Small fabrication shops cannot find enough welders, and their parts are too varied for special machines. Our dealers want to offer them a floor-standing six-axis arc welding robot arm, delivered with wire feeder, wire spool and torch. It stands between two welding tables and serves both. The torch must reach into frames and boxes, so its lead must not hang beside the forearm, where it would catch on clamps.

The arm works two shifts among spatter, fume and grinding dust, at 5 to 40 °C. ISO 10218-1 applies. No axis may sink when power fails, and the three largest axes need end stops that work without the controller. A dealer's fitter sets the arm up with a 250 kg workshop hoist and services it with ordinary tools. Control cabinet and welding source stand apart.

We have machining, sheet metal, welding, painting and assembly shops. Nearby suppliers offer casting, forging, moulding, gear cutting, heat treatment, plating, springs, rubber goods, circuit boards and cable sets.

| Need | Target or limit |
|---|---|
| Load on tool flange | 6 kg, centred up to 100 mm ahead of it and 50 mm off its axis |
| Reach, vertical axis to wrist centre | 1.43 m |
| Turn about the vertical axis | at least 150° each way |
| Axis speed | at least 150°/s; wrist axes 300°/s |
| Repeatability at the wire's tip | ±0.1 mm |
| Welding | 350 A at 60% duty, 1.2 mm wire |
| Supply | 220 V three-phase, 3 kW |
| Protection | IP54 |
| Mass with feeder, torch and full spool | at most 250 kg |
| Floor plate | four M16 on a 300 mm square |
| Tool flange | ISO 9409-1-50-4-M6 |
| Wire spool | S300: 300 × 100 mm, 15 kg of wire |
| Volume | 400 a year |
| Factory cost, without cabinet and source | 7,000 euros |

## Design

**1. Links that give the reach**

J2 lies 180 mm ahead of the vertical axis and 425 mm up. The lower arm is 600 mm long. The forearm's axis runs 165 mm above J3, and the wrist centre lies 630 mm along it. Stretched out, that is 180 + 600 + √(630² + 165²) = 1,431 mm.

The worst case for J2 is this pose with 6 kg on the flange. With estimated masses the moment is (25 × 0.3 + 15.5 × 0.73 + 8 × 0.95 + 3 × 1.3 + 5 × 0.4 + 6 × 1.47) × 9.81 = about 400 N m.

**2. One lower arm, on one side**

A parallel bar linkage would bring the J3 drive down to the shoulder. That takes some 7.6 kg off the elbow and saves J2 only 7.6 × 0.6 × 9.81 = 45 N m, but adds a bar and its joints. I put the J3 motor at the elbow.

A forked lower arm would need a second bearing at each joint. A single arm on the right hangs on the reducers' own main bearings. J1's peak torque of 1,225 N m passes through the J2 bearing, which is rated 2,000 N m. J2's motor then sits on its axis on the free side.

**3. The torch lead goes through the wrist**

A lead outside the forearm would need a loop for every J4 and J5 movement, and the brief rules that out. The 15 mm lead therefore runs through J4, between the forearm's two beams and into the flange.

This decides the wrist. A J6 motor on the tool axis would block the lead, so both wrist motors lie across the forearm. Belts under the side covers drive two flat reducers on the J5 axis. One tilts the wrist. The other turns the flange through spur gears of 28:28 and bevels of 20:30, and the bevel gear is hollow.

**4. Wire weight stays low**

A full spool on the elbow would add 15.65 × 9.81 × 0.6 = 92 N m to J2. Lifting the stretched arm at full speed already takes 400 × 3.05 = 1.2 kW of the 3 kW supply. The spool therefore hangs on the turret. The feeder sits behind the elbow in line with J4, so the torch lead is only about 0.8 m long.

**5. Drives**

| Axis | Load, N m | Rated, N m | Motor × ratio, N m | Speed, °/s | Motor rpm, of its top |
|---|---|---|---|---|---|
| J1 | about 57 kg m² to swing | 490 | 7.2 × 111.7 = 804 | 175 | 3,260 of 3,600 |
| J2 | 400 | 600 | 9.5 × 121 = 1,150 | 175 | 3,530 of 3,600 |
| J3 | 110 | 167 | 2.4 × 121 = 290 | 185 | 3,730 of 5,000 |
| J4 | 15 | 35 | 0.64 × 80 = 51 | 330 | 4,400 of 6,000 |
| J5 | 15 | 17 | 0.32 × 80 = 26 | 360 | 4,800 of 6,000 |
| J6 | 3 | 9 | 0.32 × 45 = 14 | 600 | 4,500 of 6,000 |

J1 reaches full speed in 3.05 × 57 / 490 = 0.355 s. Its main bearing is rated 1,764 N m. J2's reducer would bear a peak of 1,500 N m, but about 110 N m of weight at the 180 mm offset and some 200 N m of inertia there would bring the J1 bearing to 1,810 N m. The controller therefore limits J2's peak to 1,300 N m, which makes 1,610 N m with the arm level. Upright, the arm's 38 kg m² push with 41 × 1,300 / 38 = 1,400 N at J2, 0.3 m above the bearing: 1,300 + 110 + 420 = 1,830 N m, over the rating. The limit must come down to about 1,200 N m.

Tilting J5 also turns J6, and the controller must correct for it. If both run fast in opposing senses, the J6 motor's top speed leaves about 560°/s.

**6. Iron below the elbow, aluminium beyond it**

Each kilogram at the forearm's middle costs J2 about 9 N m, so elbow housing, forearm and wrist housing are aluminium A356. Turret and lower arm are ductile iron, and the base is grey iron. An aluminium lower arm with the same walls would save J2 about 30 N m, but bend some 2.4 times as much. The 250 kg limit has room for iron, and the cost aim favours it.

**7. Cables through a turning turret**

A loop round the turret would have to follow 330° of travel. Instead, the J1 reducer is hollow, and a fixed steel tube of 54 mm bore leads one trunk up the axis. Its 500 mm between clips twists by 165°, or 330° per metre, so its cores lie loose and greased.

The welding current is 350 × √0.6 = 271 A rms. It passes J1 on seven fine-stranded 10 mm² cores, then continues on one 70 mm² cable that J1 neither bends nor twists.

**8. Stopping and holding**

Every axis motor has a spring-applied brake. J2's holds 16 × 121 = 1,936 N m and J5's 0.35 × 80 = 28 N m.

On J4, J5 and J6 a belt lies between brake and load, and if it breaks, the wrist can drop on a hand. The belts therefore have strength to spare. J4's brake pulls its belt with 1.5 / 0.0239 = 63 N. Of the two smaller belts J5's is pulled hardest, by its peak torque, with 43 / 80 / 0.0115 = 47 N. Belts of these pitches, 9 mm wide, may carry about 160 and 100 N. All three are changed every 8,000 running hours, which is about two years of two shifts. Whether they last that long is still to be tested; if not, they must be wider or changed sooner.

J1 to J3 each have a 20 mm steel pin with a polyurethane buffer, which meets cast lugs 0.6° past the range. The buffer takes about 50 J. J1 at full stretch and speed carries 57 × 3.05² / 2 = 265 J, and its motor's rotor adds more, so that blow bends the pin. Whether the bent pin still stops the arm has to be worked out. Pin and buffer are cheap to renew; a broken casting is not.

**9. Play at the wire's tip**

The J6 spurs keep 0.03 mm of play at 21 mm radius and the bevels 0.02 mm at 30 mm. At the flange that makes 0.03 / 21 / 1.5 + 0.02 / 30 = 0.0016 rad, or 0.06 mm at the wire's tip, 35 mm off the axis. Lapping the hardened gears in pairs achieves this without flank grinding, which serves the cost aim. The J1 gears have 0.16 mm of play at 78 mm radius, which the reducer divides by 31.5; at the tip of the stretched arm, 1.81 m out, that adds 0.12 mm.

**Making, at 400 a year**

- Sand castings: base, turret, lower arm, hood, elbow housing, side cover, forearm and belt covers. Patterns suit this volume better than dies. They ask for 1.5° of draft, and machining only at seats, holes and ports.
- Investment casting: wrist housing.
- Laser-cut plate, bent where needed: covers, brackets, guard and motor plates. The aluminium gear cover and cable clamps are then bored or drilled.
- Turned: cable tube, stop pins, spool axle, J4 pulley, guide tube, drive hub, tool flange, bearing cap, bush and torch adapter.
- J1 gears, J6 spur gear and layshaft: 16MnCr5, hobbed and case hardened.
- Milled: feeder insulator and buffers.
- Cut from soft sheet: gaskets, grommet and brake felt.
- Made to drawing by suppliers: spool brake spring and battery board.
- Bought: motors, reducers, belts, bevel gears, bearings, seals, sockets, feeder, spool hub, collision sensor and torch.

**Assembly and service**

1. Screw the J1 reducer into the turret, bolt on the base from below, and add cable tube and J1 motor.
2. Fit the J2 reducer and motor, then the lower arm.
3. Build the elbow on the bench with its J3 and J4 reducers, hang it on the arm, and add the J4 motor, belt and forearm.
4. Set the finished wrist into the fork and push in both reducers from outside. Fit motors and belts; slots in the motor plates set the tension.
5. Add feeder and torch, draw in the cables, close the covers and hang the spool.
6. Grease, then zero the axes with gauge pins and a gauge key.

Two M12 eye bolts lift the arm without its spool. Two battery cells under a lid keep the encoder counts, and either can be changed alone.

**Check against the brief**

| Target | Verdict |
|---|---|
| 6 kg load | Drives carry it by calculation, J5 closest to its rating with 15 of 17 N m; the J1 bearing is overloaded until J2's peak torque is cut to about 1,200 N m |
| 1.43 m reach | Met, 1,431 mm |
| 150° turn | Met, 165° each way |
| Speeds | Met: 175°/s at the slowest main axis, 330°/s at the slowest wrist axis |
| ±0.1 mm | To be tested; the gear play of J1 and J6 alone, 0.18 mm, nearly fills the band; the reducers' lost motion must be added before release, and if the sum passes 0.2 mm, the J1 gears or the reducers need less play |
| 350 A, 60%, 1.2 mm wire | Cable and torch rated for it; heating in the trunk to be tested |
| 220 V, 3 kW | Voltage met; draw to be tested, as the motors total 4.65 kW and the controller must cap their sum |
| IP54 | To be tested |
| Two shifts, 5 to 40 °C, spatter, dust | Not shown; reducer and bearing life to be worked out, grease and the open torch lead to be tested |
| 250 kg | Met on an estimated 175 kg; to be weighed |
| Hoist, ordinary tools | Hoist met, 175 − 16 = 159 kg without spool; hex keys fit the screws, but the zeroing gauges aren't in the model yet |
| Floor plate, flange, spool | Met |
| Lead not beside the forearm | Met; about 150 mm is exposed behind the elbow, and it also lies open between the forearm's beams |
| No sinking | Met by the brakes while belts are whole; a broken J4, J5 or J6 belt frees its axis; belt life to be tested |
| End stops | Fitted on J1 to J3; a full-speed hit bends the pin; to be tested |
| ISO 10218-1 | To be assessed with the cabinet |
| 400 a year | Processes chosen for it |
| 7,000 euros | Not costed, and suppliers' prices are needed before release; iron castings, lapped gears and one motor type for J5 and J6 serve it |

Other trade-offs: the torch lead is a wearing part, bent to 65 mm radius at the ends of J5 and 43 mm when J4 is at its end too. Its maker must confirm these radii, or the controller must narrow the ranges. In some combined poses the arm can strike its own base, spool bracket or J1 motor, and the controller must block these.

design.py (build123d, millimetres) builds the pieces and their assembly, and ends with product, the parts list, where each made piece names the folder of its shop programs. Its other words: bodies: what moves as one, the first standing still; joins: how the copies of a body hold; joints: a tree, each at 0 in the pose drawn; holds_by: the pair that keeps a setting, or hand, or load; couples: gears, screws, belts and cables; springs: their two ends; cables: drawn only; order: each copy with the way it comes from, and how far; show: about six seconds of the product at work; stands: false if it is held, hung or bolted down; mounted: what a wall, door or bench holds; yearly: how many are made in a year; spec: the ratings, loads, sizes and flows of such a product; drives: what moves each axis; tools: tool points with their payload; unit: two parts of one bought reducer or screw; harnesses: wires and cables with their ends, holds and runs, cut to length; tolerances: datums, sizes and fits that matter, by piece. Part 1 of 5:

FILE: design.py
"""Six-axis arc welding robot: 6 kg, 1.43 m reach, hollow wrist, with wire feeder, spool and torch."""
import math
from functools import cache
from typing import NamedTuple

from build123d import *


# ---------------------------------------------------------------- how sizes are stated
def up(z, x=0, y=0):
    """A face that looks up. Its (u, v) is (x, y)."""
    return Plane((x, y, z), (1, 0, 0), (0, 0, 1))


def down(z, x=0, y=0):
    """A face that looks down. Its (u, v) is (x, -y)."""
    return Plane((x, y, z), (1, 0, 0), (0, 0, -1))


def right(y, x=0, z=0):
    """A face that looks to the robot's right. Its (u, v) is (x, z)."""
    return Plane((x, y, z), (1, 0, 0), (0, -1, 0))


def left(y, x=0, z=0):
    """A face that looks to the robot's left. Its (u, v) is (x, -z)."""
    return Plane((x, y, z), (1, 0, 0), (0, 1, 0))


def fore(x, y=0, z=0):
    """A face that looks forward. Its (u, v) is (y, z)."""
    return Plane((x, y, z), (0, 1, 0), (1, 0, 0))


def aft(x, y=0, z=0):
    """A face that looks back. Its (u, v) is (y, -z)."""
    return Plane((x, y, z), (0, 1, 0), (-1, 0, 0))


def on(face, u=0, v=0, w=0, turn=0):
    """The face, shifted in itself, lifted by w and turned about its normal."""
    return Plane(face.location * Pos(u, v, w) * Rot(0, 0, turn))


def behind(face, w=0):
    """The face that lies w behind this one and looks the other way."""
    return Plane(face.location * Pos(0, 0, -w) * Rot(180, 0, 0))


def polar(radius, angle):
    return radius * math.cos(math.radians(angle)), radius * math.sin(math.radians(angle))


def circle_of(count, diameter, first=0):
    return tuple(polar(diameter / 2, first + k * 360 / count) for k in range(count))


def groups_of_three(groups, diameter, apart, first=0):
    return tuple(polar(diameter / 2, first + g * 360 / groups + k * apart) for g in range(groups) for k in (-1, 0, 1))


def corners_of(length, width):
    return tuple((a * length / 2, b * width / 2) for a, b in ((1, 1), (-1, 1), (-1, -1), (1, -1)))


def both_sides(half):
    """A whole outline from its half on one side of u."""
    return [*half, *[(c[0], -c[1], *c[2:]) for c in reversed(half) if c[1]]]


PITCH = {3: 0.5, 4: 0.7, 5: 0.8, 6: 1, 8: 1.25, 10: 1.5, 12: 1.75}  # ISO 261, coarse
CLEARANCE = {3: 3.4, 4: 4.5, 5: 5.5, 6: 6.6, 8: 9, 10: 11}  # ISO 273, medium
COUNTERBORE = {3: 6.5, 4: 8, 5: 9.5, 6: 11, 8: 14, 10: 17}
CAP_HEAD = {3: (5.5, 2.5), 4: (7, 3), 5: (8.5, 4), 6: (10, 5), 8: (13, 6), 10: (16, 8)}  # ISO 4762: head, key


class Bolts(NamedTuple):
    """A pattern of socket screws. The face is that of the tapped piece, and looks toward the heads."""
    face: Plane
    spots: tuple
    d: int
    length: int
    grip: float

    @property
    def thread(self):
        return math.ceil(self.length - self.grip + 1.5 * PITCH[self.d])

    @property
    def drilled(self):
        return self.thread + 2 * PITCH[self.d]

    def seats(self, link=Location()):
        return [link * self.face.location * Pos(u, v, self.grip) for u, v in self.spots]


class Flange(NamedTuple):
    """A square flange on a plate, along the edge that starts at this corner of its anticlockwise outline."""
    corner: int
    way: int  # 1: it is bent up, -1: down
    length: float  # of its flat part
    notch: tuple = ()  # corners in its first side: (into the flange, from the bend, radius)


class Folded(NamedTuple):
    """A plate that lies on a face, with its flanges."""
    face: Plane
    corners: list
    t: float
    radius: float
    flanges: tuple

    def root(self, flange):
        """The frame at the start of a flange's edge, with u along the edge and v into the plate; and the edge's length."""
        a, b = (Vector(*self.corners[(flange.corner + k) % len(self.corners)][:2]) for k in (0, 1))
        return Plane(a, b - a, (0, 0, 1)).location, (b - a).length


def stepped_off(spot, *steps):
    """The spot that is reached from this one by steps of (length, angle)."""
    return tuple(map(sum, zip(spot, *[polar(*step) for step in steps])))


# ---------------------------------------------------------------- axes
SHOULDER_X, SHOULDER_Z = 180, 425  # J2 from J1 and from the floor
ARM_LENGTH = 600  # J2 to J3
ELBOW_RISE = 165  # J3 to the J4 axis
FOREARM_LENGTH = 630  # along J4 to the wrist centre
FLANGE_X = 116  # wrist centre to the tool flange
J2_POSE, J3_POSE, J5_POSE = -19, 12, 53  # positive is forward and down
J1_RANGE, J2_RANGE, J3_RANGE = (-165, 165), (-75, 135), (-170, 83)
J4_RANGE, J5_RANGE, J6_RANGE = (-180, 180), (-130, 130), (-360, 360)
ARM = Pos(SHOULDER_X, 0, SHOULDER_Z) * Rot(0, J2_POSE, 0)
ELBOW = ARM * Pos(0, 0, ARM_LENGTH) * Rot(0, J3_POSE, 0)
FOREARM = ELBOW * Pos(0, 0, ELBOW_RISE)
WRIST = FOREARM * Pos(FOREARM_LENGTH, 0, 0) * Rot(0, J5_POSE, 0)
DRAFT, BLEND = 1.5, 3  # of the sand castings; the pattern maker's fillets in their lesser inside corners are not drawn
LEAD_IN = 0.5  # chamfer of seats and turned edges
SLIP = 0.03  # comes off a spigot that slides into an H7 bore
REGISTER_PLAY = 0.02  # comes off a reducer's pilots, h7 in H7

# The stops of J1, J2 and J3: a tough steel pin, pressed into a bored socket, carries a polyurethane buffer between two cast lugs
# The buffer takes about 50 J. A harder blow bends the pin, at 46 kN and before a lug breaks; pin and buffer are then renewed.
STOP_D, STOP_PRESS, STOP_SUNK, STOP_OUT, STOP_PULLER = 20, 0.03, 36, 24, (8, 16)  # the puller's thread and its depth
BUFFER_W, BUFFER_D, BUFFER_T, BUFFER_TAPER, BUFFER_BORE = 42, 26, 25, 10, 20.2
J1_STOP_R, J2_STOP_R, J3_STOP_R, OVERRUN = 126, 116, 92, 0.6  # the buffers touch so many degrees past the range


def buffer_side(u):
    """Half the buffer's width, so far outward from its pin."""
    return BUFFER_W / 2 + u * math.tan(math.radians(BUFFER_TAPER))


def lug_face(pin_r, angle, side, radii, corner, centre=(0, 0)):
    """The two corners of a lug's face, which the buffer meets when its pin turns on past this angle."""
    ends = [Vector(r, side * buffer_side(r - pin_r)).rotate(Axis.Z, angle + side * OVERRUN) + Vector(centre) for r in radii]
    return [(p.X, p.Y, corner) for p in ends]


# ---------------------------------------------------------------- outer shapes; a corner is (u, v) or (u, v, radius)
BASE_R, BASE_BOTTOM, BASE_TOP = 155, 12, 127
FOOT_PLAN = both_sides([(120, 50), (222, 38, 12), (231, 24, 12)])
FOOT_TOP = 22
GUSSET, GUSSET_Y, GUSSET_T = [(138, 18), (205, 18), (205, 24), (138, 64)], 33, 9
BOX_PLAN, BOX_TOP = both_sides([(-100, 90), (-330, 90, 8)]), 122
BOX_REAR = BOX_PLAN[1][0]
FRONT_RIB, FRONT_RIB_TOP = (146, 183, -12, 12), 125

TURRET_BOTTOM, DECK = 130, 222
DISC = [(0, TURRET_BOTTOM), (160, TURRET_BOTTOM), (160, 168, 4), (150, 171, 3), (148, 207, 10), (0, 218)]  # radius, z
DECK_PLAN = both_sides([(46, 0), (42, 120, 10), (-14, 152, 6), (-178, 152, 8), (-224, 100, 8), (-227, 0)])
CHEEK_RIGHT, CHEEK_LEFT, RING_R = -35, 55, 106
CHEEK = [(60, 200), (150, 150), (165, 152), (281, 343, 8), (284, 425), (180, 440), (76, 425)]
BUTTRESS, BUTTRESS_Y = [(56, 196), (138, 172), (222, 298, 6), *lug_face(J2_STOP_R, 90 - J2_RANGE[1], -1, (125, 103), 3, (SHOULDER_X, SHOULDER_Z)),
                        (213, 320, 30), (150, 303, 30), (56, 250, 8)], -68
REAR_STOP = [*lug_face(J2_STOP_R, 90 - J2_RANGE[0], 1, (99, 125), 4, (SHOULDER_X, SHOULDER_Z)), (54, 408, 6), (80, 370, 6)]
TOP_LUG, TOP_LUG_Y = [(166, 515), (212, 510), (212, 548, 3), (166, 548, 3)], -20
REAR_LUG, REAR_LUG_Y = [(90, 472), (134, 505), (134, 536, 3), (90, 536, 3)], (-30, 14)
FRONT_LUG, FRONT_LUG_Y = [(145, 133), (188, 133, 3), (188, 160, 3), (145, 160)], 20

HOOD = [(-166, DECK - 4), (92, DECK - 4), (92, 270, 8), (-4, 318, 8), (-103, 318, 8), (-176, 241, 8)]
HOOD_IN, HOOD_OUT = -72, -160

ARM_IN, ARM_PARTING, ARM_RIM, ARM_OUT = -72, -97, -125, -190  # y of the lower arm's faces
SHOULDER_BOSS_R, ELBOW_BOSS_R = 86, 63
ARM_ROWS = [  # z, x of the middle, half width, y of the inner face, y of the crease, half width of the outer face
    (0, 0, 83, -75, -133, 30), (100, 0, 80, -76, -124, 33), (200, -3, 75, -78, -114, 37), (300, -4, 68, -80, -114, 40),
    (400, -2, 62, -82, -130, 38), (500, 0, 60, -81, -148, 34), (ARM_LENGTH, 0, 60, -76, -150, 33)]
SHOULDER_RIM, MOUTH_R = -135, 77  # the round mouth at J2
MOUTH_ARCH = [(MOUTH_R, 0), (MOUTH_R, 66, 55), (0, 87, 120), (-MOUTH_R, 66, 55), (-MOUTH_R, 0)]
SHOULDER_SCOOP = [(SHOULDER_RIM, -100), (SHOULDER_RIM, 20, 60), (-200, 84), (-200, -100)]  # y, z
ELBOW_SCOOP = [(ARM_RIM, 700), (-200, 700), (-200, 511), (ARM_RIM, 518, 32)]

ELBOW_RING_R, ELBOW_RIGHT, ELBOW_LEFT = 76, -40, 28
FEEDER_PAD = 86
ELBOW_WEB, ELBOW_WEB_Y = [(0, 0), (26, -70), (134, 50), (110, FEEDER_PAD + 3), (-46, FEEDER_PAD + 3), (-50, 40)], -24
ELBOW_REAR, ELBOW_SIDE = 88, 68
ELBOW_BOX = [(ELBOW_REAR, 76), (104, 46, 6), (122, 44, 6), (176, 86, 6), (176, 227, 6), (ELBOW_REAR, 227)]
BARREL_R, BARREL_X = 67, 255
BARREL_RIB, BARREL_RIB_Y = (170, 250, 150, 180), ELBOW_SIDE - 0.5
WING_X, WING_Y, WING_HALF = 138, 152, 54  # the J4 belt's housing
TOP_BOSSES, TOP_BOSS_W, TOP_BOSS_Y, TOP_BOSS_Z = (100, 154), 18, 58, 234
SIDE_COVER, SIDE_COVER_Y = [(60, 212, 5), (62, 168, 8), (86, 114, 8), (105, 55, 6), (124, 52, 6), (174, 89, 6), (174, 214, 5)], -98

ROOT_X, ROOT_END, ROOT_R = 272, 306, 60
FORK_IN, FORK_OUT, WRIST_BOSS_R = 56, 70, 49
FORK_RING = (78, 88, 1.5)  # the sunk ring on the inside of each boss: diameters, depth
FOREARM_ROWS = [  # x, half width, bottom, top, fullness
    (302, 58, -58, 58, 2), (365, 62, -57, 56, 2.6), (428, 64, -52, 48, 3.3), (490, 66, -47, 38, 4), (553, 66, -45, 26, 4.5), (616, 66, -43, 20, 4.5)]
ARCH = [(345, -80), (630, -80), (620, -45), (562, -27, 120), (480, -21, 400), (400, -32, 300), (345, -53)]  # cut from below
BELT_TOP = [(596, 41), (452, 80, 260), (336, 82, 26), (314, 60, 26)]  # the arch of the belt covers, from the boss back
BELT_BOTTOM = [(313, 1, 21), (440, 0, 200), (588, -34)]
ZERO_LUG, ZERO_LUG_Y = (622, 638, 40, 57), 66  # it has the mastering hole of J5
COVER_ROWS = [(0, 0, 0), (10, 2, 0), (21, 6, 6), (30, 15, 13)]  # height, inset of the rim, retreat of the nose

WRIST_R, WRIST_BACK, WRIST_FRONT = 53, 48, 89
GEAR_CASE_R, GEAR_CASE_END_R, GEAR_CASE_IN, GEAR_CASE_OUT = 42, 33, -11.5, -42.5
LAYSHAFT_X = 42
YOKE_R, YOKE_IN, YOKE_OUT = 27, 38, 54

# ---------------------------------------------------------------- bought drives
class Servo(NamedTuple):
    """An AC servo with brake and absolute encoder. The flange's face is z = 0, the shaft points up."""
    frame: int
    corner: float  # diameter over the flange's corners
    flange: float
    pilot: float
    pilot_h: float
    holes: tuple
    screw: int
    stator: float  # where stator, brake and encoder end, behind the face
    brake: float
    encoder: float
    shaft: float
    shaft_l: float
    key: tuple  # DIN 6885: width, height over the shaft
    in_grease: bool = False  # it has an O-ring on its pilot, and a screw holds its gear


SERVO_130 = Servo(130, 165, 12, 110, 6, circle_of(4, 145, 45), 8, 92, 126, 164, 22, 55, (6, 2.5), True)
SERVO_130_LONG = SERVO_130._replace(stator=108, brake=146, encoder=182)
SERVO_80 = Servo(80, 104, 8, 70, 5, circle_of(4, 90, 45), 6, 70, 98, 134, 19, 35, (6, 2.5), True)
SERVO_60 = Servo(60, 80, 7, 50, 3, circle_of(4, 70, 45), 5, 46, 70, 100, 14, 30, (5, 2))
SERVO_40 = Servo(40, 54, 6, 30, 2.5, circle_of(2, 46, 45), 4, 54, 82, 108, 8, 20, (3, 1.2))
AIR_GAP, JOURNAL_PLAY, END_SCREW, SOCKET_H = 0.5, 0.04, 6, 16
POD, POD_SEAT, POD_H, POD_NOSE = 16, 0.5, 7, 4  # the sealed low plugs of the wrist motors


class Reducer(NamedTuple):
    """A reducer with its own main bearing. The case flange's seat is z = 0, the output looks up."""
    flange: float
    flange_t: float
    pilot: float
    back: float  # the case behind and before the seat
    front: float
    output: float
    reach: float  # the output face from the seat
    hollow: float


J1_REDUCER = Reducer(222, 24, 182, 24, 38, 146, 44, 62)
J2_REDUCER = Reducer(194, 22, 160, 27, 35, 136, 41, 37)
J3_REDUCER = Reducer(146, 18, 120, 26, 30, 100, 36, 32)
J4_REDUCER = Reducer(134, 13, 110, 58, 15, 96, 20, 56)
WRIST_REDUCER = Reducer(82, 8, 62, 8, 15, 40, 16, 0)  # its flange lies behind the seat
RING_CORD, RING_GROOVE = 2, (1.6, 2.7)  # ISO 3601 O-rings: cord; depth and width of the groove
OUTPUT_RING, J1_OUTPUT_RING = 44, 70  # bores of the O-rings on the reducers' output faces
PLUG_D, PLUG_L, PLUG_THREAD, GREASE_WAY = 10, 8, 10, 4  # DIN 906 M10x1

# Mastering: a gauge pin enters a reamed hole in each of the two links when the axis stands at zero, J5 at -90
# On J4 and J6 the two holes lie side by side, and take a gauge with two pins.
# J1 has a slot in the base's rib and one in the turret's lug: a flat gauge key enters both from the front
ZERO_D, WRIST_ZERO_D, ZERO_DEPTH, ZERO_PAD = 8, 4, 6, 18
J1_ZERO, J1_ZERO_DEPTH = (166, 194, -ZERO_D / 2, ZERO_D / 2, 3.5), 12
J2_ZERO, J3_ZERO, J5_ZERO = (-57, 101), (-36, -86), 52  # from each axis
J4_ZERO, J6_ZERO = (243, 281), (70, 112.5)  # along each axis: in the link that stands, and in the one that turns
DOWEL, DOWEL_SLIP = (4, 12), 4.02  # ISO 2338, and the hole that slides on to it

# ---------------------------------------------------------------- base and J1
ANCHORS, ANCHOR_D, ANCHOR_SEAT, ANCHOR_SEAT_D = corners_of(300, 300), 18, 20, 31  # for M16
FLOOR_PINS = ((150, 124), (150, -124))  # two dowels set the base back in its place on the floor plate
JACK_BOLTS = Bolts(up(FOOT_TOP), corners_of(260, 300), 10, 30, 0)
WELL_R, WELL_FLOOR, CELLAR_R, CELLAR_TOP, BASE_WALL = 143, 88, 145, 78, 9
J1_SEAT = down(136)
J1_HUB, J1_HUB_TOP, J1_HUB_BOTTOM = 170, 96, 74
J1_CASE = Bolts(J1_SEAT, circle_of(12, 204, 15), 8, 30, 16)
J1_OUTPUT = Bolts(on(J1_SEAT, w=J1_REDUCER.reach), groups_of_three(3, 116, 20), 10, 35, 18)
J1_STOP = on(down(TURRET_BOTTOM, 0, -J1_STOP_R), turn=90)
J1_STOP_LUG = [*lug_face(J1_STOP_R, J1_RANGE[1] - 90, 1, (112.5, 149), 3), *lug_face(J1_STOP_R, J1_RANGE[0] - 90, -1, (149, 112.5), 3)]
J1_STOP_TOP, J1_STOP_FOOT, J1_STOP_FOOT_TOP = 126, (-24, 24, 106, 150), 101
J1_SUMP, DRAIN_Z, DRAIN_ANGLE, DRAIN_RIB = (68, 9), 82, 80, 20  # the groove round the tube that gathers J1's old grease, and its way out
J1_DRAIN = Plane(Rot(0, 0, DRAIN_ANGLE) * fore(BASE_R - 2, 0, DRAIN_Z).location)
BASE_RIB, BASE_RIB_Z = (66, 149, -4, 4), 44
TUBE_OD, TUBE_ID, TUBE_FLANGE, TUBE_FLANGE_T, TUBE_TOP = 60, 54, 88, 5, 224
DRAIN_L = BASE_R - TUBE_OD / 2
GROMMET_D, GROMMET_T, GROMMET_SQUEEZE, GROMMET_SLIT = 56, 8, 0.6, 0.5  # it closes the tube's top, and keeps the trunk on the axis and off the steel
TUBE_BOLTS = Bolts(down(J1_HUB_BOTTOM), circle_of(3, 75, 60), 5, 12, TUBE_FLANGE_T)
BOTTOM_T, BOTTOM_R = 2, 150
BOTTOM_BOLTS = Bolts(down(BASE_BOTTOM), ((140, 0), (0, 140), (0, -140), (-165, 77), (-165, -77), (-290, 77), (-290, -77)), 5, 12, BOTTOM_T)
PLATE_FACE, PLATE_SIZE, PLATE_T, PLATE_WINDOW = aft(BOX_REAR, 0, 67), (170, 102), 4, (140, 74)
GASKET_T, GASKET_SET, LID_FOAM_T, LID_FOAM_SET = 2, 1.6, 3, 2  # free and squeezed
PLATE_BOLTS = Bolts(PLATE_FACE, (*corners_of(156, 88), (0, 44), (0, -44)), 5, 12, PLATE_T + GASKET_SET)
PLATE_THREADS = PLATE_BOLTS._replace(length=16)  # tapped deeper, to run out of the wall
SOCKET_SPOTS, SOCKET_CUT, SOCKET_FLANGE, SOCKET_IN = ((-47, 0), (47, 0)), (35, 65), (43, 93), 12  # size 10B
SOCKET_BOLTS = Bolts(on(PLATE_FACE, w=PLATE_BOLTS.grip), tuple((a + u, b + v) for a, b in SOCKET_SPOTS for u, v in corners_of(32, 83)), 4, 8, 4)
WELD_SOCKET, WELD_SOCKET_D, WELD_STUD = (0, -6), 24, 22
WELD_KEY, WELD_NOTCH = (4, 2), (4.4, 2.4)  # the twist-lock socket (EN 60974-12) is keyed in the plate against its plug's twist: width, height
GAS_INLET, FITTING_D, FITTING_L = (0, 24), 10, 16
LID_FACE, LID_SIZE, LID_T, LID_WINDOW = up(BOX_TOP, -276), (90, 134), 2, (70, 110)
LID_BOLTS = Bolts(LID_FACE, corners_of(60, 123), 4, 10, LID_T + LID_FOAM_SET)
LID_UNDERSIDE = on(LID_FACE, w=LID_FOAM_SET)
BOARD_SIZE, BOARD_T, BOARD_HOLES, STANDOFF = (64, 100), 1.6, corners_of(54, 90), 10
CELL_X, CELL_ROWS, HOLDER_PEGS, PEG_D = -26, (29, 10), ((2.75, 6), (49.23, -6)), 2.64  # two AA holders
BOARD_FACE = behind(LID_UNDERSIDE, STANDOFF)
STANDOFF_BOLTS, BOARD_BOLTS = Bolts(LID_UNDERSIDE, BOARD_HOLES, 3, 6, LID_T), Bolts(BOARD_FACE, BOARD_HOLES, 3, 6, BOARD_T)
EARTH_BOLT, EARTH_WASHER = Bolts(down(50), ((-140, 56),), 5, 10, 1.6), (5.3, 10, 0.6)  # DIN 6798 A
PLATE_EARTH = EARTH_BOLT._replace(face=behind(PLATE_FACE, -GASKET_SET), spots=((-17, -27),))
FRAME_EARTH, FRAME_WASHER, FRAME_EARTH_SEAT = Bolts(up(ANCHOR_SEAT), ((-150, 124),), 8, 16, 0.8), (8.4, 15, 0.8), 18  # for the cell's 35 mm2 earth lead

# The J1 gears' backlash has room for what the quench moves; the reducer divides it to 0.2 minutes of arc.
# They are case hardened and lapped as a pair, in place of flank grinding
J1_MODULE, J1_PINION_Z, J1_GEAR_Z, BACKLASH = 2, 22, 78, 0.08  # the backlash comes off each gear's teeth
J1_AZIMUTH = 146
J1_MOTOR = on(up(DECK, *polar(J1_MODULE * (J1_PINION_Z + J1_GEAR_Z) / 2, J1_AZIMUTH)), turn=J1_AZIMUTH - 90)
J1_MOTOR_BOLTS = Bolts(J1_MOTOR, SERVO_130.holes, 8, 25, SERVO_130.flange)
J1_SLEEVE, J1_INPUT, J1_INPUT_T, J1_INPUT_PILOT, J1_GEAR_T = 76, 92, 9, 68, 14
J1_INPUT_SEAT = on(J1_SEAT, turn=-J1_AZIMUTH)  # a tooth of the centre gear points at the pinion
J1_GEAR_BOLTS = Bolts(behind(J1_INPUT_SEAT, J1_REDUCER.back + J1_INPUT_T), circle_of(6, 81), 5, 20, J1_GEAR_T)
PINION_L, PINION_FACE, PINION_HUB, END_WASHER = 46, 18, 35, (6.6, 32, 2)
GEAR_ROOM, GEAR_ROOM_TOP, PINION_ROOM, PINION_FLOOR = 172, 198, 56, 157
TUBE_SEAL, TUBE_HOLE = (60, 80, 8), 64  # DIN 3760

# ---------------------------------------------------------------- turret and J2
TURRET_WALL, TURRET_CEILING, TURRET_HUB = 8, 211, 228
FRONT_POCKET, FRONT_POCKET_Y = [(128, 222, 8), (230, 190), (310, 334), (205, 322, 8)], (-20, 41)
SIDE_POCKET = [(80, 222, 5), (152, 222, 5), (203, 297, 4), (150, 286, 8), (80, 248, 5)]
LEFT_POCKET = [(79, 221, 6), (111, 221, 6), (185, 316, 6), (132, 326, 60), (88, 358, 6)]
J2_SEAT = right(CHEEK_RIGHT, SHOULDER_X, SHOULDER_Z)
J2_CASE = Bolts(J2_SEAT, circle_of(16, 177, 11.25), 8, 30, 14)
J2_MOTOR, J2_MOTOR_ROOM = left(15, SHOULDER_X, SHOULDER_Z), 180
J2_MOTOR_BOLTS = Bolts(J2_MOTOR, SERVO_130.holes, 8, 25, SERVO_130.flange)
GREASE_ROOM, J2_GREASE_D, J3_GREASE_D = 6, 126, 76  # behind a reducer: depth, diameters
J2_SEAL, J3_SEAL, SEAL_SHOULDER = (35, 52, 7), (30, 47, 7), 3  # DIN 3760
INPUT_GEAR, INPUT_GEAR_L = (1.5, 12), 23  # module, teeth
J1_PLUG = up(DECK, 22, -58)  # J1 is filled here, with the drain in the base open
GREASE_LEVEL, J2_PLUG_ANGLE = 4.5, 67.5  # a grease way behind its reducer; that of J2 passes between the screws of case and motor
J2_PLUG = Plane(J2_SEAT.location * Pos(0, 0, -J2_REDUCER.back - GREASE_LEVEL) * Rot(0, 0, J2_PLUG_ANGLE) * Rot(-90, 0, 0) * Pos(0, 0, RING_R - 1))
# Two M12 eye bolts lift the robot without its spool, with J2 at 30, J3 at 80 and J5 at -110; they come out for work
EYE_BOLTS = [Bolts(up(lug[2][1], x, -8), ((0, 0),), 12, 21, 0) for lug, x in ((TOP_LUG, 194), (REAR_LUG, 106))]
HOOD_WALL, HOOD_FLOOR, HOOD_EAR = 4.5, 6, (-145, -5, -54)  # the ear's ends in x, and its edge in y
HOOD_BOLTS = Bolts(up(DECK), ((-132, -62), (-75, -62), (-18, -62)), 5, 12, 4)
HOOD_PAD, HOOD_PAD_HOLE = (-70, -18, 322, -108), 8  # ends in x, top, outer edge
HOOD_BREATHER = sum(HOOD_PAD[:2]) / 2, (HOOD_IN + HOOD_PAD[3]) / 2
HOOD_SLOPE = math.degrees(math.atan2(HOOD[3][1] - HOOD[2][1], HOOD[2][0] - HOOD[3][0]))
HOOD_PORT = Plane(Pos((HOOD[2][0] + HOOD[3][0]) / 2, HOOD_IN, (HOOD[2][1] + HOOD[3][1]) / 2) * Rot(0, HOOD_SLOPE, 0) * Rot(DRAFT, 0, 0) * Pos(0, -56, 0))

SPOOL_AT, SPOOL_PLATE_T = (-145, 380), 8
SPOOL_BOLTS = Bolts(left(DECK_PLAN[2][1], -125, 176), corners_of(70, 56), 8, 20, SPOOL_PLATE_T)
SPOOL_FACE = left(DECK_PLAN[2][1] + SPOOL_PLATE_T, *SPOOL_AT)
SPOOL_D, SPOOL_W, SPOOL_BORE, SPOOL_HUB, SPOOL_WIRE = 300, 100, 50.5, 180, 284  # ISO 544 S300
DRIVE_PIN, DRIVE_HOLE = (polar(44.5, 30),), 10  # ISO 544
# The spool is clamped on a turning hub by a hand nut, whatever its width. A spring presses the hub on to a felt, and a thumb screw sets it:
# 115 N as drawn, which holds the wire back with 13 N on a full spool and 20 N on an empty one
AXLE_D, AXLE_L, AXLE_COLLAR, AXLE_COLLAR_T, AXLE_FLAT = 25, 120, 68, 10, (10.5, 12)  # the flat: from the axis, length
FELT_T, FELT_SQUEEZE = 3, 0.3
HUB_D, HUB_PLAY, HUB_FLANGE, HUB_THREAD, HUB_NOSE, HUB_RECESS = 50, 0.4, (110, 5), (48, 3, 97, 123), (42, 127), (38, 99)  # diameters, and heights on the hub
HAND_NUT, BRAKE_WASHER, THUMB_HEAD = (80, 14), (35, 3), (42, 8)  # across, thick; the thumb screw's head also keeps the hub on the axle
BRAKE_SPRING = {"wire": 3, "outer": 32, "active_coils": 3.5, "free_length": 40, "fitted_length": 28}
HUB_SEAT = on(SPOOL_FACE, w=AXLE_COLLAR_T + FELT_T - FELT_SQUEEZE)
SPOOL_SEAT, SPRING_SEAT = on(HUB_SEAT, w=HUB_FLANGE[1]), on(HUB_SEAT, w=HUB_RECESS[1] + BRAKE_WASHER[1])
AXLE_BOLTS = Bolts(behind(SPOOL_FACE), circle_of(4, 50, 45), 6, 16, SPOOL_PLATE_T)
BRAKE_SCREW = Bolts(up(AXLE_L), ((0, 0),), 10, 40, 20)  # in the axle, at its tightest
# The wire leaves the spool forward, into a coupling close to J2, so that the conduit needs little slack for that axis.
# On its way back to the feeder the conduit slides on a nylon edge strip in an open saddle
SPOOL_BEND_R, SPOOL_TAB, WIRE_RISE, OUTLET_ARM = 10, 74, 25, (86, 32)  # the arm: length past the wire's tangent, width
SADDLE_X, SADDLE_Z, SADDLE_L, SADDLE_NOTCH = -210, (516, 572), 90, ((0, 30, 5), (42, 56, 12), (0, 82, 5))
SADDLE = Plane((SADDLE_X - SPOOL_BEND_R - SPOOL_PLATE_T / 2, SPOOL_FACE.origin.Y - SPOOL_PLATE_T - SPOOL_BEND_R, SADDLE_Z[1]), (0, 0, -1), (-1, 0, 0))
STRIP_WALL, STRIP_LIP, STRIP_END = 1.5, 5, 6
WIRE_TANGENT = stepped_off(SPOOL_AT, (SPOOL_WIRE / 2 + 1, WIRE_RISE - 90))
OUTLET_EDGE = [stepped_off(WIRE_TANGENT, (OUTLET_ARM[0], WIRE_RISE), (OUTLET_ARM[1] / 2, WIRE_RISE + side)) for side in (-90, 90)]
SPOOL_PLATE = Folded(right(SPOOL_FACE.origin.Y), [
    (-175, 134, 8), (-70, 134, 8), (*stepped_off(OUTLET_EDGE[0], (-85, WIRE_RISE)), 30), *OUTLET_EDGE, (*stepped_off(OUTLET_EDGE[1], (-85, WIRE_RISE)), 20),
    (-100, 417, 30), (SADDLE_X + 45, SADDLE_Z[1], 15), (SADDLE_X, SADDLE_Z[1]), (SADDLE_X, SADDLE_Z[0]), (SADDLE_X + 12, SADDLE_Z[0], 8)],
    SPOOL_PLATE_T, SPOOL_BEND_R, (Flange(3, -1, SPOOL_TAB), Flange(8, 1, SADDLE_L, SADDLE_NOTCH)))
WIRE_START = Pos(WIRE_TANGENT[0], SPOOL_SEAT.origin.Y + SPOOL_W / 2, WIRE_TANGENT[1]) * Rot(0, 90 - WIRE_RISE, 0)
CONDUIT_START = Plane(WIRE_START * Pos(0, 0, OUTLET_ARM[0] + SPOOL_BEND_R + SPOOL_PLATE_T))

# ---------------------------------------------------------------- what holds the cables
TRUNK_D, CONDUIT_D, BRANCH_D = 30, 18, 18  # a little under the bundles, so that clips and clamps grip
WELD_CABLE_D = 14  # 70 mm2 of extra-fine strands in silicone rubber, with a sleeve against chafing
CLIP_W, CLIP_T, CLIP_EAR = 12, 1.5, 10  # DIN 3016 P-clips; band and rubber lining are one solid
GROMMET_BORE = TRUNK_D + 3  # the greased trunk turns in it
BASE_CLIP = Bolts(on(down(56, -195, -TRUNK_D / 2 - CLIP_EAR), turn=90), ((0, 0),), 5, 12, 2 * CLIP_T)
# A short bracket holds the trunk on the J1 axis, level with the J1 motor's top, and carries the guard
BRACKET_T, BRACKET_X, BRACKET_Y, BRACKET_TOE, BRACKET_Z = 5, TRUNK_D / 2 + CLIP_T, (-43, 46, 100), 17, (352, 378, 424)
BRACKET_LOW, BRACKET_HIGH, BRACKET_CLIP_Z = DECK + 2 * BRACKET_T, BRACKET_Z[2] - 2 * BRACKET_T, sum(BRACKET_Z[:2]) / 2
BRACKET = Folded(fore(BRACKET_X), [
    (BRACKET_Y[1], BRACKET_LOW), (BRACKET_Y[2], BRACKET_LOW), (BRACKET_Y[2], BRACKET_HIGH), (BRACKET_Y[1], BRACKET_HIGH), (BRACKET_Y[1], BRACKET_Z[1], 6),
    (BRACKET_Y[0], BRACKET_Z[1], 4), (BRACKET_Y[0], BRACKET_Z[0], 4), (BRACKET_Y[1], BRACKET_Z[0], 20)],
    BRACKET_T, BRACKET_T, (Flange(0, 1, BRACKET_TOE), Flange(2, 1, BRACKET_TOE)))
BRACKET_BOLTS = Bolts(up(DECK), ((35, 56), (35, 90)), 6, 16, BRACKET_T)
TRUNK_CLIP = Bolts(aft(BRACKET_X, TRUNK_D / 2 + CLIP_EAR, BRACKET_CLIP_Z), ((0, 0),), 5, 8, 2 * CLIP_T)
BRANCH_CLIP = Bolts(fore(BRACKET_X + BRACKET_T, -35, BRACKET_CLIP_Z), ((0, 0),), 5, 8, 2 * CLIP_T)  # the arm's branch comes down here
# The black guard beside the J1 motor: a wall behind the hood, with a sloping back and a roof over the bends of the harness
GUARD_T, GUARD_Y, GUARD_SLOPE, GUARD_BACK, GUARD_FRONT, GUARD_DOOR, GUARD_FOOT = 2, -66, 52, 180, 43, 290, (-174, -148)
GUARD_RIDGE, GUARD_LOW = (-11, BRACKET_Z[2] - GUARD_T), DECK + 2 * GUARD_T
GUARD = Folded(right(GUARD_Y), [
    (GUARD_FOOT[0], GUARD_LOW), (GUARD_FOOT[1], GUARD_LOW), (GUARD_FOOT[1], 236, 4), (-120, 236, 8), (-80, GUARD_DOOR, 20), (GUARD_FRONT, GUARD_DOOR, 8),
    (GUARD_FRONT, GUARD_RIDGE[1]), stepped_off(GUARD_RIDGE, (1, 0)), *[stepped_off(GUARD_RIDGE, (-run, GUARD_SLOPE)) for run in (1, GUARD_BACK)],
    (*stepped_off(GUARD_RIDGE, (-GUARD_BACK - 45, GUARD_SLOPE)), 8), (GUARD_FOOT[0], 240, 6)],
    GUARD_T, GUARD_T, (Flange(0, -1, 18), Flange(8, -1, 34), Flange(6, -1, BRACKET_Y[2] - GUARD_Y - GUARD_T)))
GUARD_BOLTS = [Bolts(up(BRACKET_Z[2]), BRACKET_BOLTS.spots, 5, 10, GUARD_T), Bolts(up(DECK), ((sum(GUARD_FOOT) / 2, -54),), 5, 10, GUARD_T)]
DECK_CLIP = Bolts(on(up(DECK, -188, -16), turn=90), ((0, 0),), 5, 12, 2 * CLIP_T)
SIDE_CLIP = Bolts(on(right(-DECK_PLAN[2][1], -165, 176), turn=-90), ((0, 0),), 5, 8, 2 * CLIP_T)
WELD_CLIPS = [DECK_CLIP, SIDE_CLIP]
CLAMP_L, CLAMP_W, CLAMP_H, CLAMP_OFFSET, HOLDER_H = 46, 10, 22, 2, 24
LINER_D, LINER_L = 19, 16  # a slit rubber sleeve lines each clamp and stands out at both sides
CLAMP_SPOTS = ((-17.5, 0), (17.5, 0))
ARM_WALL, HOOD_BOSS = 7, 10
HOOD_CLAMP = Bolts(on(right(HOOD_OUT, 12, 262), turn=-35), CLAMP_SPOTS, 5, 30, CLAMP_H)
ARM_CLAMPS = [Bolts(right(ARM_OUT + ARM_WALL, 0, z), CLAMP_SPOTS, 5, 40, CLAMP_H + ARM_WALL) for z in (92, 496)]
CONDUIT_GLAND, BRANCH_GLAND, GLAND_PITCH, GLAND_THREAD, GLAND_H = 32, 25, 1.5, 8, 16  # EN 60423 threads

# ---------------------------------------------------------------- lower arm and J3
J2_OUTPUT = Bolts(right(CHEEK_RIGHT - J2_REDUCER.reach), groups_of_three(3, 104, 24, 30), 10, 30, 12)
J3_OUTPUT = Bolts(right(ELBOW_RIGHT - J3_REDUCER.reach, 0, ARM_LENGTH), groups_of_three(2, 72, 31), 10, 35, 18)
SHOULDER_FLOOR, ELBOW_FLOOR, ELBOW_RECESS = -98, -96, 102  # the screws of J2 are sunk flush in their floor
ARM_ENDS = ((J2_OUTPUT, J2_REDUCER, SHOULDER_FLOOR), (J3_OUTPUT, J3_REDUCER, ELBOW_FLOOR))
ARM_STOPS = [on(left(ARM_IN, 0, J2_STOP_R), turn=-90), on(left(ARM_IN, 0, ARM_LENGTH - J3_STOP_R), turn=90)]
ARM_ZEROS = [left(ARM_IN, *J2_ZERO), left(ARM_IN, J3_ZERO[0], ARM_LENGTH + J3_ZERO[1])]
STOP_PAD, STOP_PAD_T, GREASE_CUP = 40, 6, (20, 5)  # STOP_PAD_T: under the socket
J3_SEAT = right(ELBOW_RIGHT)
J3_CASE = Bolts(J3_SEAT, circle_of(12, 133, 15), 6, 25, 12)
J3_MOTOR, J3_MOTOR_ROOM = left(6), 116
J3_MOTOR_BOLTS = Bolts(J3_MOTOR, SERVO_80.holes, 6, 20, SERVO_80.flange)
J3_PLUG = Plane(J3_SEAT.location * Pos(0, 0, -J3_REDUCER.back - GREASE_LEVEL) * Rot(0, -90, 0) * Pos(0, 0, ELBOW_RING_R - 1))
J3_STOP_RIB, J3_STOP_Y = (72, 104), -66  # an arched rib, radius to radius; the buffer meets one end going down and the other going up
J3_ZERO_LUG, J3_ZERO_LUG_Y = (-46, -26, -96, -52), -30
RIB_POCKET, RIB_POCKET_Y = [(62, -52), (140, 10), (120, 38), (74, 34, 5), (82, -8, 30)], (-14, 17)

# ---------------------------------------------------------------- elbow and J4
ELBOW_WALL, SIDE_WALL, BACK_WALL, COVER_FRAME = 8, 10, 17, 14
# The gear box has a thick back and a solid floor, which lead the forearm's moment from its side walls into the web
ROOM_BACK, ROOM_FLOOR = ELBOW_REAR + BACK_WALL, 76
J4_SEAT = fore(BARREL_X, 0, ELBOW_RISE)
J4_CASE = Bolts(J4_SEAT, circle_of(12, 122, 15), 5, 20, 8)
J4_SLEEVE, J4_INPUT, J4_INPUT_T = 64, 98, 9
J4_PULLEY_BOLTS = Bolts(behind(J4_SEAT, J4_REDUCER.back + J4_INPUT_T), circle_of(6, 88), 4, 12, 6)
J4_PITCH, J4_BELT_TEETH, J4_SMALL, J4_LARGE, BELT_W = 5, 81, 30, 48, 9  # HTD 5M
J4_MOTOR_Y, J4_BELT_X = 104, 119
J4_PULLEY_END, J4_PULLEY_RIM, J4_PULLEY_NECK, J4_PULLEY_FLANGE = 112, 14, 66, 104
HTD = {3: (0.38, 0.8, 1.15, 1.0), 5: (0.57, 1.15, 2.05, 1.65)}  # pitch: pitch line over the land, back, tooth depth, groove radius
PULLEY_W, PULLEY_RIM = 12.7, 1.2
J4_PLATE_T, J4_PLATE = 6, (-32, 40, -50, 50)
J4_PLATE_BOLTS = Bolts(fore(WING_X, J4_MOTOR_Y, ELBOW_RISE), ((-12, 41), (28, 41), (-12, -41), (28, -41)), 5, 12, J4_PLATE_T)
J4_MOTOR = on(J4_PLATE_BOLTS.face, w=J4_PLATE_T, turn=-90)
J4_MOTOR_BOLTS = Bolts(J4_MOTOR, SERVO_60.holes, 5, 12, SERVO_60.flange)
J4_MOTOR_HOLE, WING_WALL, BELT_SLOT = 60, 8, 3  # BELT_SLOT: travel for tensioning
BELT_ROOM = (-52, 138, -44, 44)
SIDE_WINDOW = [(ROOM_BACK, ROOM_FLOOR, 8), (135, ROOM_FLOOR, 8), (156, 100, 8), (156, 196, 8), (ROOM_BACK, 196, 8)]
J4_PLATE_SEAT, REAR_SEAT, FEEDER_PAD_CUT = (ELBOW_SIDE + 1 - J4_MOTOR_Y, 60, -70, 70, 11), (-80, 165, -75, 58, 11), (-50, 46, -29, 44, 11)
REAR_COVER, REAR_COVER_T = (-65, 149, -54, 54), 4
REAR_BOLTS = Bolts(aft(ELBOW_REAR, 0, ELBOW_RISE), ((-59, 48), (-59, -48), (56, 49), (56, -49), (143, 38), (143, -38)), 4, 10, REAR_COVER_T)
GUIDE_OD, GUIDE_ID, GUIDE_FLANGE, GUIDE_FLANGE_T, GUIDE_END = 54, 50, 74, 6, 284
GUIDE_BOLTS = Bolts(on(REAR_BOLTS.face, w=REAR_COVER_T), circle_of(4, 65, 45), 4, 10, GUIDE_FLANGE_T)
COVER_WALL = 4
SIDE_COVER_ROOMS = [(94, 208, 4), (94, 104, 8), (108, 59, 4), (123, 57, 4), (170, 91, 4), (170, 210, 4)], [(65, 208, 4), (66, 169, 4), (89, 118, 4), (89, 208, 4)]
SIDE_COVER_BOLTS = Bolts(right(-ELBOW_SIDE), ((166, 206), (166, 136), (166, 93), (97, 205), (97, 136)), 4, 30, 22)
ELBOW_PORT, ELBOW_EXIT = right(SIDE_COVER_Y, 118, 102), left(ELBOW_SIDE, 118, 92)
PIGTAILS = ((10, 81, 116, 19), (82, 81, 97, 12))  # the J4 motor's leads: behind the flange, plug from and to, across

FEEDER_PLATE = [(-284, -36, 6), (-134, -42, 10), (-120, -6, 6), (-70, -6, 6), (-52, -24, 6), (30, -24, 6), (30, 28, 6), (-160, 66, 20), (-284, 66, 6)]
FEEDER_PLATE_T, INSULATOR_T, FEEDER_FOOT_T, FEEDER_FOOT = 8, 8, 8, (76, 92)
INSULATOR = tuple(side + 10 for side in FEEDER_FOOT)  # it stands out round the live foot
TIE_EAR, TIE_SLOT = (-70, 37), (14, 6)
FEEDER_PLATE_BOLTS = Bolts(up(FEEDER_PAD, -8, 2), corners_of(52, 30), 6, 16, FEEDER_PLATE_T)
FEEDER_SEAT, SLEEVE_D, SLEEVE_COLLAR = up(FEEDER_PAD + FEEDER_PLATE_T, -212, 15), 9, (14, 2)
FEEDER_BOLTS = Bolts(behind(FEEDER_SEAT, -INSULATOR_T), corners_of(58, 76), 6, 25, INSULATOR_T + FEEDER_PLATE_T + SLEEVE_COLLAR[1])
FEEDER_CASE = [(-312, 36, 8), (-314, -8, 20), (-292, -38, 30), (-258, -50, 30), (-186, -50, 14), (-168, -28, 14), (-168, 42, 10), (-204, 56, 30), (-256, 50, 30)]  # about the wire
FEEDER_INLET, FEEDER_OUTLET, FEEDER_ROLLS, FEEDER_KNOBS = -372, -72, (-266, -220), (-306, -200)
PRESSURE_ARM, PRESSURE_ARM_SCREWS = [(6, 46, 6), (6, 6, 6), (34, 4, 8), (66, 22, 3), (66, 36, 3)], ((14, 37), (23, 15.5), (52, 27))  # from between the rolls
GEAR_GUARD = (-278, -196, -46, -33, 6)
POWER_BLOCK, POWER_BLOCK_W = -150, 28
LUG_T, LUG_WASHER = 4, (8.4, 18, 2)  # DIN 6796
LUG_BOLT = Bolts(right(-POWER_BLOCK_W / 2, POWER_BLOCK), ((0, 0),), 8, 16, LUG_T + LUG_WASHER[2])
FEEDER_CLIP = Bolts(on(up(FEEDER_PAD + FEEDER_PLATE_T, -84, 1), turn=65), ((0, 0),), 5, 10, 2 * CLIP_T)  # so that J3 neither bends nor turns the lug
CONTACT_RING = (26, 12)  # the insulating ring of the torch cable's central connector, with the two contacts of the collision sensor
SENSOR_SOCKET = left(CONTACT_RING[0] / 2 + 5, FEEDER_OUTLET - CONTACT_RING[1] / 2)
FEEDER_MOTOR, GAS_VALVE, KNOB_STUD = (-236, 4, 100, 78), (-146, 34, -28), (58, 74)
FEEDER_MOTOR_BOLTS = Bolts(right(30, *FEEDER_MOTOR[:2]), ((-7, 22), (-7, -30)), 5, 30, 22)
VALVE_PORT = right(-13, POWER_BLOCK - GAS_VALVE[0], -GAS_VALVE[2])

# ---------------------------------------------------------------- forearm, J5 and J6 drives
J4_OUTPUT = Bolts(fore(BARREL_X + J4_REDUCER.reach), circle_of(6, 78), 6, 20, 12)
KEY_HOLES, KEY_HOLE_D = J4_OUTPUT.spots[1:3], 14  # the way of a key to the two upper screws
ROOT_ROOM, ROOT_ROOM_END = 98, 362
TUNNEL = both_sides([(322, 46, 42), (470, FORK_IN), (700, FORK_IN)])  # x, y
BAY_FLOOR, BAY_Y = (14, 18.5), 61
BAY = [(300, 8), (325, 8), (325, BAY_FLOOR[1]), (460, BAY_FLOOR[1], 4), (460, 70, 4), (338, 74, 20), (320, 54, 10), (316, 42), (300, 42)]
FORK_GAP = [(300, -90), (720, -90), (720, 110), (492, 110), (467, 72, 10), (467, BAY_FLOOR[0], 6), (300, BAY_FLOOR[0])]
KEY_HOLE_FACE = fore(FORK_GAP[4][0])
TIE_BAR, TIE_BAR_D, TIE_HORN_L = (343, 44), 8, 22
TIE_HORN = Plane(Pos(TIE_BAR[0], 0, TIE_BAR[1]) * Rot(0, -122, 0))  # the wrist harness is tied along it
HATCH_FACE, HATCH_SIZE, HATCH_T, HATCH_WINDOW, HATCH_SEAT = up(78, 392), (92, 100), 2, (80, 76), (94, 102)
HATCH_BOLTS = Bolts(HATCH_FACE, corners_of(64, 88), 3, 6, HATCH_T)
WRIST_PITCH, WRIST_PULLEY, J5_BELT_TEETH, J6_BELT_TEETH, WRIST_MOTOR_Z = 3, 24, 158, 193, 40  # HTD 3M
J5_SPAN, J6_SPAN = ((teeth - WRIST_PULLEY) * WRIST_PITCH / 2 for teeth in (J5_BELT_TEETH, J6_BELT_TEETH))
J5_MOTOR_X, J6_MOTOR_X = (FOREARM_LENGTH - math.sqrt(span ** 2 - WRIST_MOTOR_Z ** 2) for span in (J5_SPAN, J6_SPAN))
MOTOR_PLATE, MOTOR_PLATE_T, MOTOR_WINDOW = (76, 46), 4, (-23, 23, -21, 29)
J5_PLATE_BOLTS = Bolts(left(FORK_OUT, J5_MOTOR_X, WRIST_MOTOR_Z), corners_of(60, 22), 4, 12, MOTOR_PLATE_T)
J6_PLATE_BOLTS = Bolts(right(-FORK_OUT, J6_MOTOR_X, WRIST_MOTOR_Z), corners_of(60, 22), 4, 12, MOTOR_PLATE_T)
J5_MOTOR, J6_MOTOR = on(behind(J5_PLATE_BOLTS.face), turn=90), on(behind(J6_PLATE_BOLTS.face), turn=-90)
J5_MOTOR_BOLTS, J6_MOTOR_BOLTS = (Bolts(face, tuple((u, -v) for u, v in SERVO_40.holes), 4, 10, SERVO_40.flange) for face in (J5_MOTOR, J6_MOTOR))
J5_CASE, J6_CASE = (Bolts(face, circle_of(6, 71, 30), 4, 12, 4) for face in (left(FORK_OUT, FOREARM_LENGTH), right(-FORK_OUT, FOREARM_LENGTH)))
PULLEY_LIFT = 9  # the wrist pulleys over the cheeks
COVER_SPOTS = ((332, 24), (332, 56), (495, 54), (495, 1), (572, 33), (572, -14))
RIGHT_COVER_BOLTS = Bolts(right(-FORK_OUT), COVER_SPOTS, 4, 25, 18)
LEFT_COVER_BOLTS = Bolts(left(FORK_OUT), tuple((u, -v) for u, v in COVER_SPOTS), 4, 25, 18)
SCREW_BOSS = 12
TOOLING_HOLES, TOOLING_D, TOOLING_SINK = ((484, 26), (552, 10)), 9, (20, 5)  # they hold the forearm on its fixture

# ---------------------------------------------------------------- wrist
OUTPUT_SPIGOT, OUTPUT_SPIGOT_L = 16, 3
J5_OUTPUT = Bolts(right(YOKE_OUT), circle_of(6, 26), 4, 25, YOKE_OUT - YOKE_IN - 0.5)
J5_DOWELS = circle_of(2, 30, 90)  # they carry 140 N m beside the screws' grip
SPUR_MODULE, SPUR_Z, SPUR_T, SPUR_Y = 1.5, 28, 8, -33.5
# The spur gears are case hardened to 60 HRC: their flanks take 550 MPa at the rated torque, and bear 1400.
# They are lapped as a pair after the quench, in place of flank grinding
# The bevels are a hardened and lapped pair too, set by two shims that are picked on assembly.
# The spurs keep 0.03 of play and the bevels 0.02: 5.6 minutes of arc at the flange, 0.06 at the wire's tip.
FINE_BACKLASH, BEVEL_SHIM, LAY_SHIM = 0.015, (50, 62, 0.5), (14, 17, 0.2)

J6_OUTPUT = Bolts(on(left(-YOKE_OUT), turn=180 / SPUR_Z), J5_OUTPUT.spots, 4, 30, YOKE_OUT + SPUR_Y)
HUB_BEARING, LAY_BEARING, J6_BEARING, J6_SEAL = (50, 65, 7), (7, 17, 5), (50, 80, 13), (60, 80, 8)
RING_CLAMP = 0.3  # what stays open beside the J6 bearing, so that the screws clamp its rings
HUB_SHOULDER, GEAR_COVER_T, GEAR_COVER_EYE = 54, 10, 60
HUB_NECK, HUB_RELIEF = 36, 1.5  # the drive gear sits on a neck, so that the layshaft's teeth pass the hub with 1.5 to spare each way
HUB_FLOAT, HUB_FIT = 1.5, 0.01  # the J5 reducer alone holds the wrist along its axis: the drive hub slides in its bearing
CHAMBER_R, CHAMBER_END_R, CHAMBER_FLOOR, BEARING_RELIEF = 30, 25, -20.5, 14
END_CAP = (37, 7)
GEAR_COVER_BOLTS = Bolts(right(GEAR_CASE_OUT), (polar(37, 95), polar(37, 180), polar(37, 265), (56.5, 25), (56.5, -25)), 3, 12, 6.5)
COVER_DOWELS = (polar(37, 137), (30, -31.5))  # they set the cover's bearings in line; its face is closed with flange sealant
BEVEL_MODULE, BEVEL_PINION_Z, BEVEL_GEAR_Z, BEVEL_FACE, BEVEL_BORE, BEVEL_HUB = 2, 20, 30, 9, 10, 58
LAY_KEY = (3, 10, 1.8)  # DIN 6885 A: width, length, depth in the shaft
BEVEL_ROOM, BEVEL_ROOM_X, J6_BEARING_X = 68, 54, 74
BUSH_ID, BUSH_SPIGOT, BUSH_OD, BUSH_TRACK_END, BUSH_NOSE, BUSH_END = 23, 26, 28, 80, 26, 104  # the slotted nose passes the seal without touching it
BUSH_SEAL = (BUSH_OD, 35, 4)  # it turns with the flange, and closes the gear room on the inside
WRIST_PLUGS = [Plane(Rot(0, 138, 0) * fore(GEAR_CASE_R - 1, SPUR_Y).location), Plane(Rot(30, 0, 0) * down(1 - WRIST_R, 63).location)]  # in at the spurs, out at the bevels
BUSH_SLOT = (5, 6)  # width and depth; it keeps the torch swivel from turning with the flange
CAP_D, CAP_END = 104, 108
CAP_BOLTS = Bolts(fore(WRIST_FRONT), circle_of(6, 92, 30), 4, 20, 12)
FLANGE_D, FLANGE_BORE, FLANGE_T, FLANGE_PIN, PIN_D, PIN_L = 63, 31.5, 7, ((0, 25),), 6, 12  # ISO 9409-1-50-4-M6
TOOL_BOLTS = Bolts(fore(FLANGE_X), circle_of(4, 50, 45), 6, 12, 4)
BEVEL_BOLTS = Bolts(fore(70.5), circle_of(4, 42, 22.5), 4, 45, 39.5)

# ---------------------------------------------------------------- torch
ADAPTER_D, ADAPTER_T, ADAPTER_BORE, ADAPTER_SPIGOT, ADAPTER_PIN_HOLE = 74, 10, 26, 4, 6.1
SENSOR_BOLTS = Bolts(fore(FLANGE_X + ADAPTER_T), circle_of(4, 64, 20), 4, 20, 12)
SENSOR = [(0, 0), (35, 0), (35, 4), (40, 8, 3), (39, 26, 20), (32, 52, 4), (19, 54), (19, 60), (16, 62), (16, 65), (19, 67), (19, 72), (15, 75), (15, 82), (0, 82)]  # radius, z
SWIVEL_X = 92  # where the torch cable meets the rotary coupling
NUT_AF, NUT_L, NECK_D, NECK_STRAIGHT, NECK_BEND_R, NECK_BEND, NECK_TAIL = 30, 17, 15, 40, 160, 18, 34
NOZZLE_D, NOZZLE_L, NOZZLE_SEAM = 17, 38, 8
NECK = WRIST * on(SENSOR_BOLTS.face, w=SENSOR[-1][1], turn=-90).location
NECK_END = Pos(NECK_BEND_R, 0, NECK_STRAIGHT) * Rot(0, NECK_BEND, 0) * Pos(-NECK_BEND_R, 0, NECK_TAIL)


# ---------------------------------------------------------------- sketches and features that many pieces share
def corner_edges(corners, closed=True):
    """Lines through the corners, and a tangent arc at each corner that has a radius."""
    points, ends, edges = [Vector(c[0], c[1]) for c in corners], [], []
    for k, (c, p) in enumerate(zip(corners, points)):
        if len(c) < 3:
            ends.append((p, None, p))
            continue
        a, b = (points[k - 1] - p).normalized(), (points[(k + 1) % len(points)] - p).normalized()
        half = math.radians(a.get_angle(b)) / 2
        ends.append((p + a * (c[2] / math.tan(half)), p + (a + b).normalized() * (c[2] / math.sin(half) - c[2]), p + b * (c[2] / math.tan(half))))
    for k, (first, middle, last) in enumerate(ends):
        if middle is not None:
            edges.append(Edge.make_three_point_arc(first, middle, last))
        if closed or k + 1 < len(ends):
            edges.append(Edge.make_line(last, ends[(k + 1) % len(ends)][0]))
    return edges


def filled(edges):
    face = Face(Wire(edges))
    return face if face.normal_at().Z > 0 else Face(Wire([edge.reversed() for edge in reversed(edges)]))


def outline(corners):
    return filled(corner_edges(corners))


def inset(corners, wall, least=3):
    """The corners of the outline that lies a wall's thickness inside."""
    points = [Vector(c[0], c[1]) for c in corners]
    hand = math.copysign(1, sum(points[k - 1].cross(p).Z for k, p in enumerate(points)))
    out = []
    for k, (c, p) in enumerate(zip(corners, points)):
        a, b = (p - points[k - 1]).normalized(), (points[(k + 1) % len(points)] - p).normalized()
        q = p + Vector(0, 0, hand).cross(a + b) * (wall / (1 + a.dot(b)))
        out.append((q.X, q.Y, *[max(r - wall * math.copysign(1, hand * a.cross(b).Z), least) for r in c[2:]]))
    return out


def disc(d, u=0, v=0):
    return Face(Wire.make_circle(d / 2, up(0, u, v)))


def panel(u0, u1, v0, v1, radius):
    return outline([(u0, v0, radius), (u1, v0, radius), (u1, v1, radius), (u0, v1, radius)])


def link_outline(r0, r1, length):
    """Two circles on the u axis, joined by their tangents."""
    a = math.degrees(math.acos((r0 - r1) / length))
    p, q = Vector(*polar(r0, a)), Vector(*polar(r1, a)) + Vector(length, 0)
    return filled([Edge.make_three_point_arc(p, (-r0, 0), (p.X, -p.Y)), Edge.make_line((p.X, -p.Y), (q.X, -q.Y)),
                   Edge.make_three_point_arc((q.X, -q.Y), (length + r1, 0), q), Edge.make_line(q, p)])


def drafted(sketch, face, height, edge=0, draft=DRAFT):
    """The sketch, raised from a face with the foundry's draft; edge rounds its far end."""
    with BuildPart(mode=Mode.PRIVATE) as block:
        extrude(sketch, height, dir=(0, 0, 1), taper=draft)
        if edge:
            fillet(block.faces().sort_by(Axis.Z)[-1].edges(), edge)
    return block.part.solid().moved(face.location)


def across(sketch, y0, y1, edge=0, parting=0):
    """An (x, z) sketch, raised to both sides of a parting plane."""
    return drafted(sketch, right(parting), parting - y0, edge).fuse(drafted(sketch, right(parting), y1 - parting, edge).mirror(right(parting)))


def blend(builder, radius=BLEND):
    """Feature: the foundry's fillet where what was added last meets the body."""
    fillet(builder.edges(Select.NEW), radius)


def prism(sketch, face, height):
    return Solid.extrude(sketch, (0, 0, height)).moved(face.location)


def rod(face, d, w0, w1, u=0, v=0):
    return Solid.make_cylinder(d / 2, w1 - w0, on(face, u, v, w0))


def holes(face, spots, *steps):
    """Feature: holes of one (diameter, height) profile, from the bottom up, in the part that is being built."""
    tool = Solid.revolve(Plane.XZ * outline([(0, steps[0][1]), *[(d / 2, w) for d, w in steps], (0, steps[-1][1])]), 360, Axis.Z)
    add([tool.moved(face.location * Pos(u, v)) for u, v in spots], mode=Mode.SUBTRACT, clean=False)


def tap_drill(d):
    return round(d - PITCH[d], 1)


def bore(face, d, depth, spots=((0, 0),), above=0, lead_in=0):
    """Feature: round holes into a face of the part that is being built."""
    holes(face, spots, (d, -depth), *([(d, -lead_in), (d + 2 * lead_in, 0)] if lead_in else [(d, above)]))


def tap(bolts, through=0, face=None):
    """Feature: the tapped holes of a screw pattern, blind or through a wall."""
    under = [] if through else [(tap_drill(bolts.d), -bolts.drilled), (tap_drill(bolts.d), -bolts.thread)]
    holes(face or bolts.face, bolts.spots, *under, (bolts.d, -(through or bolts.thread)), (bolts.d, 0))
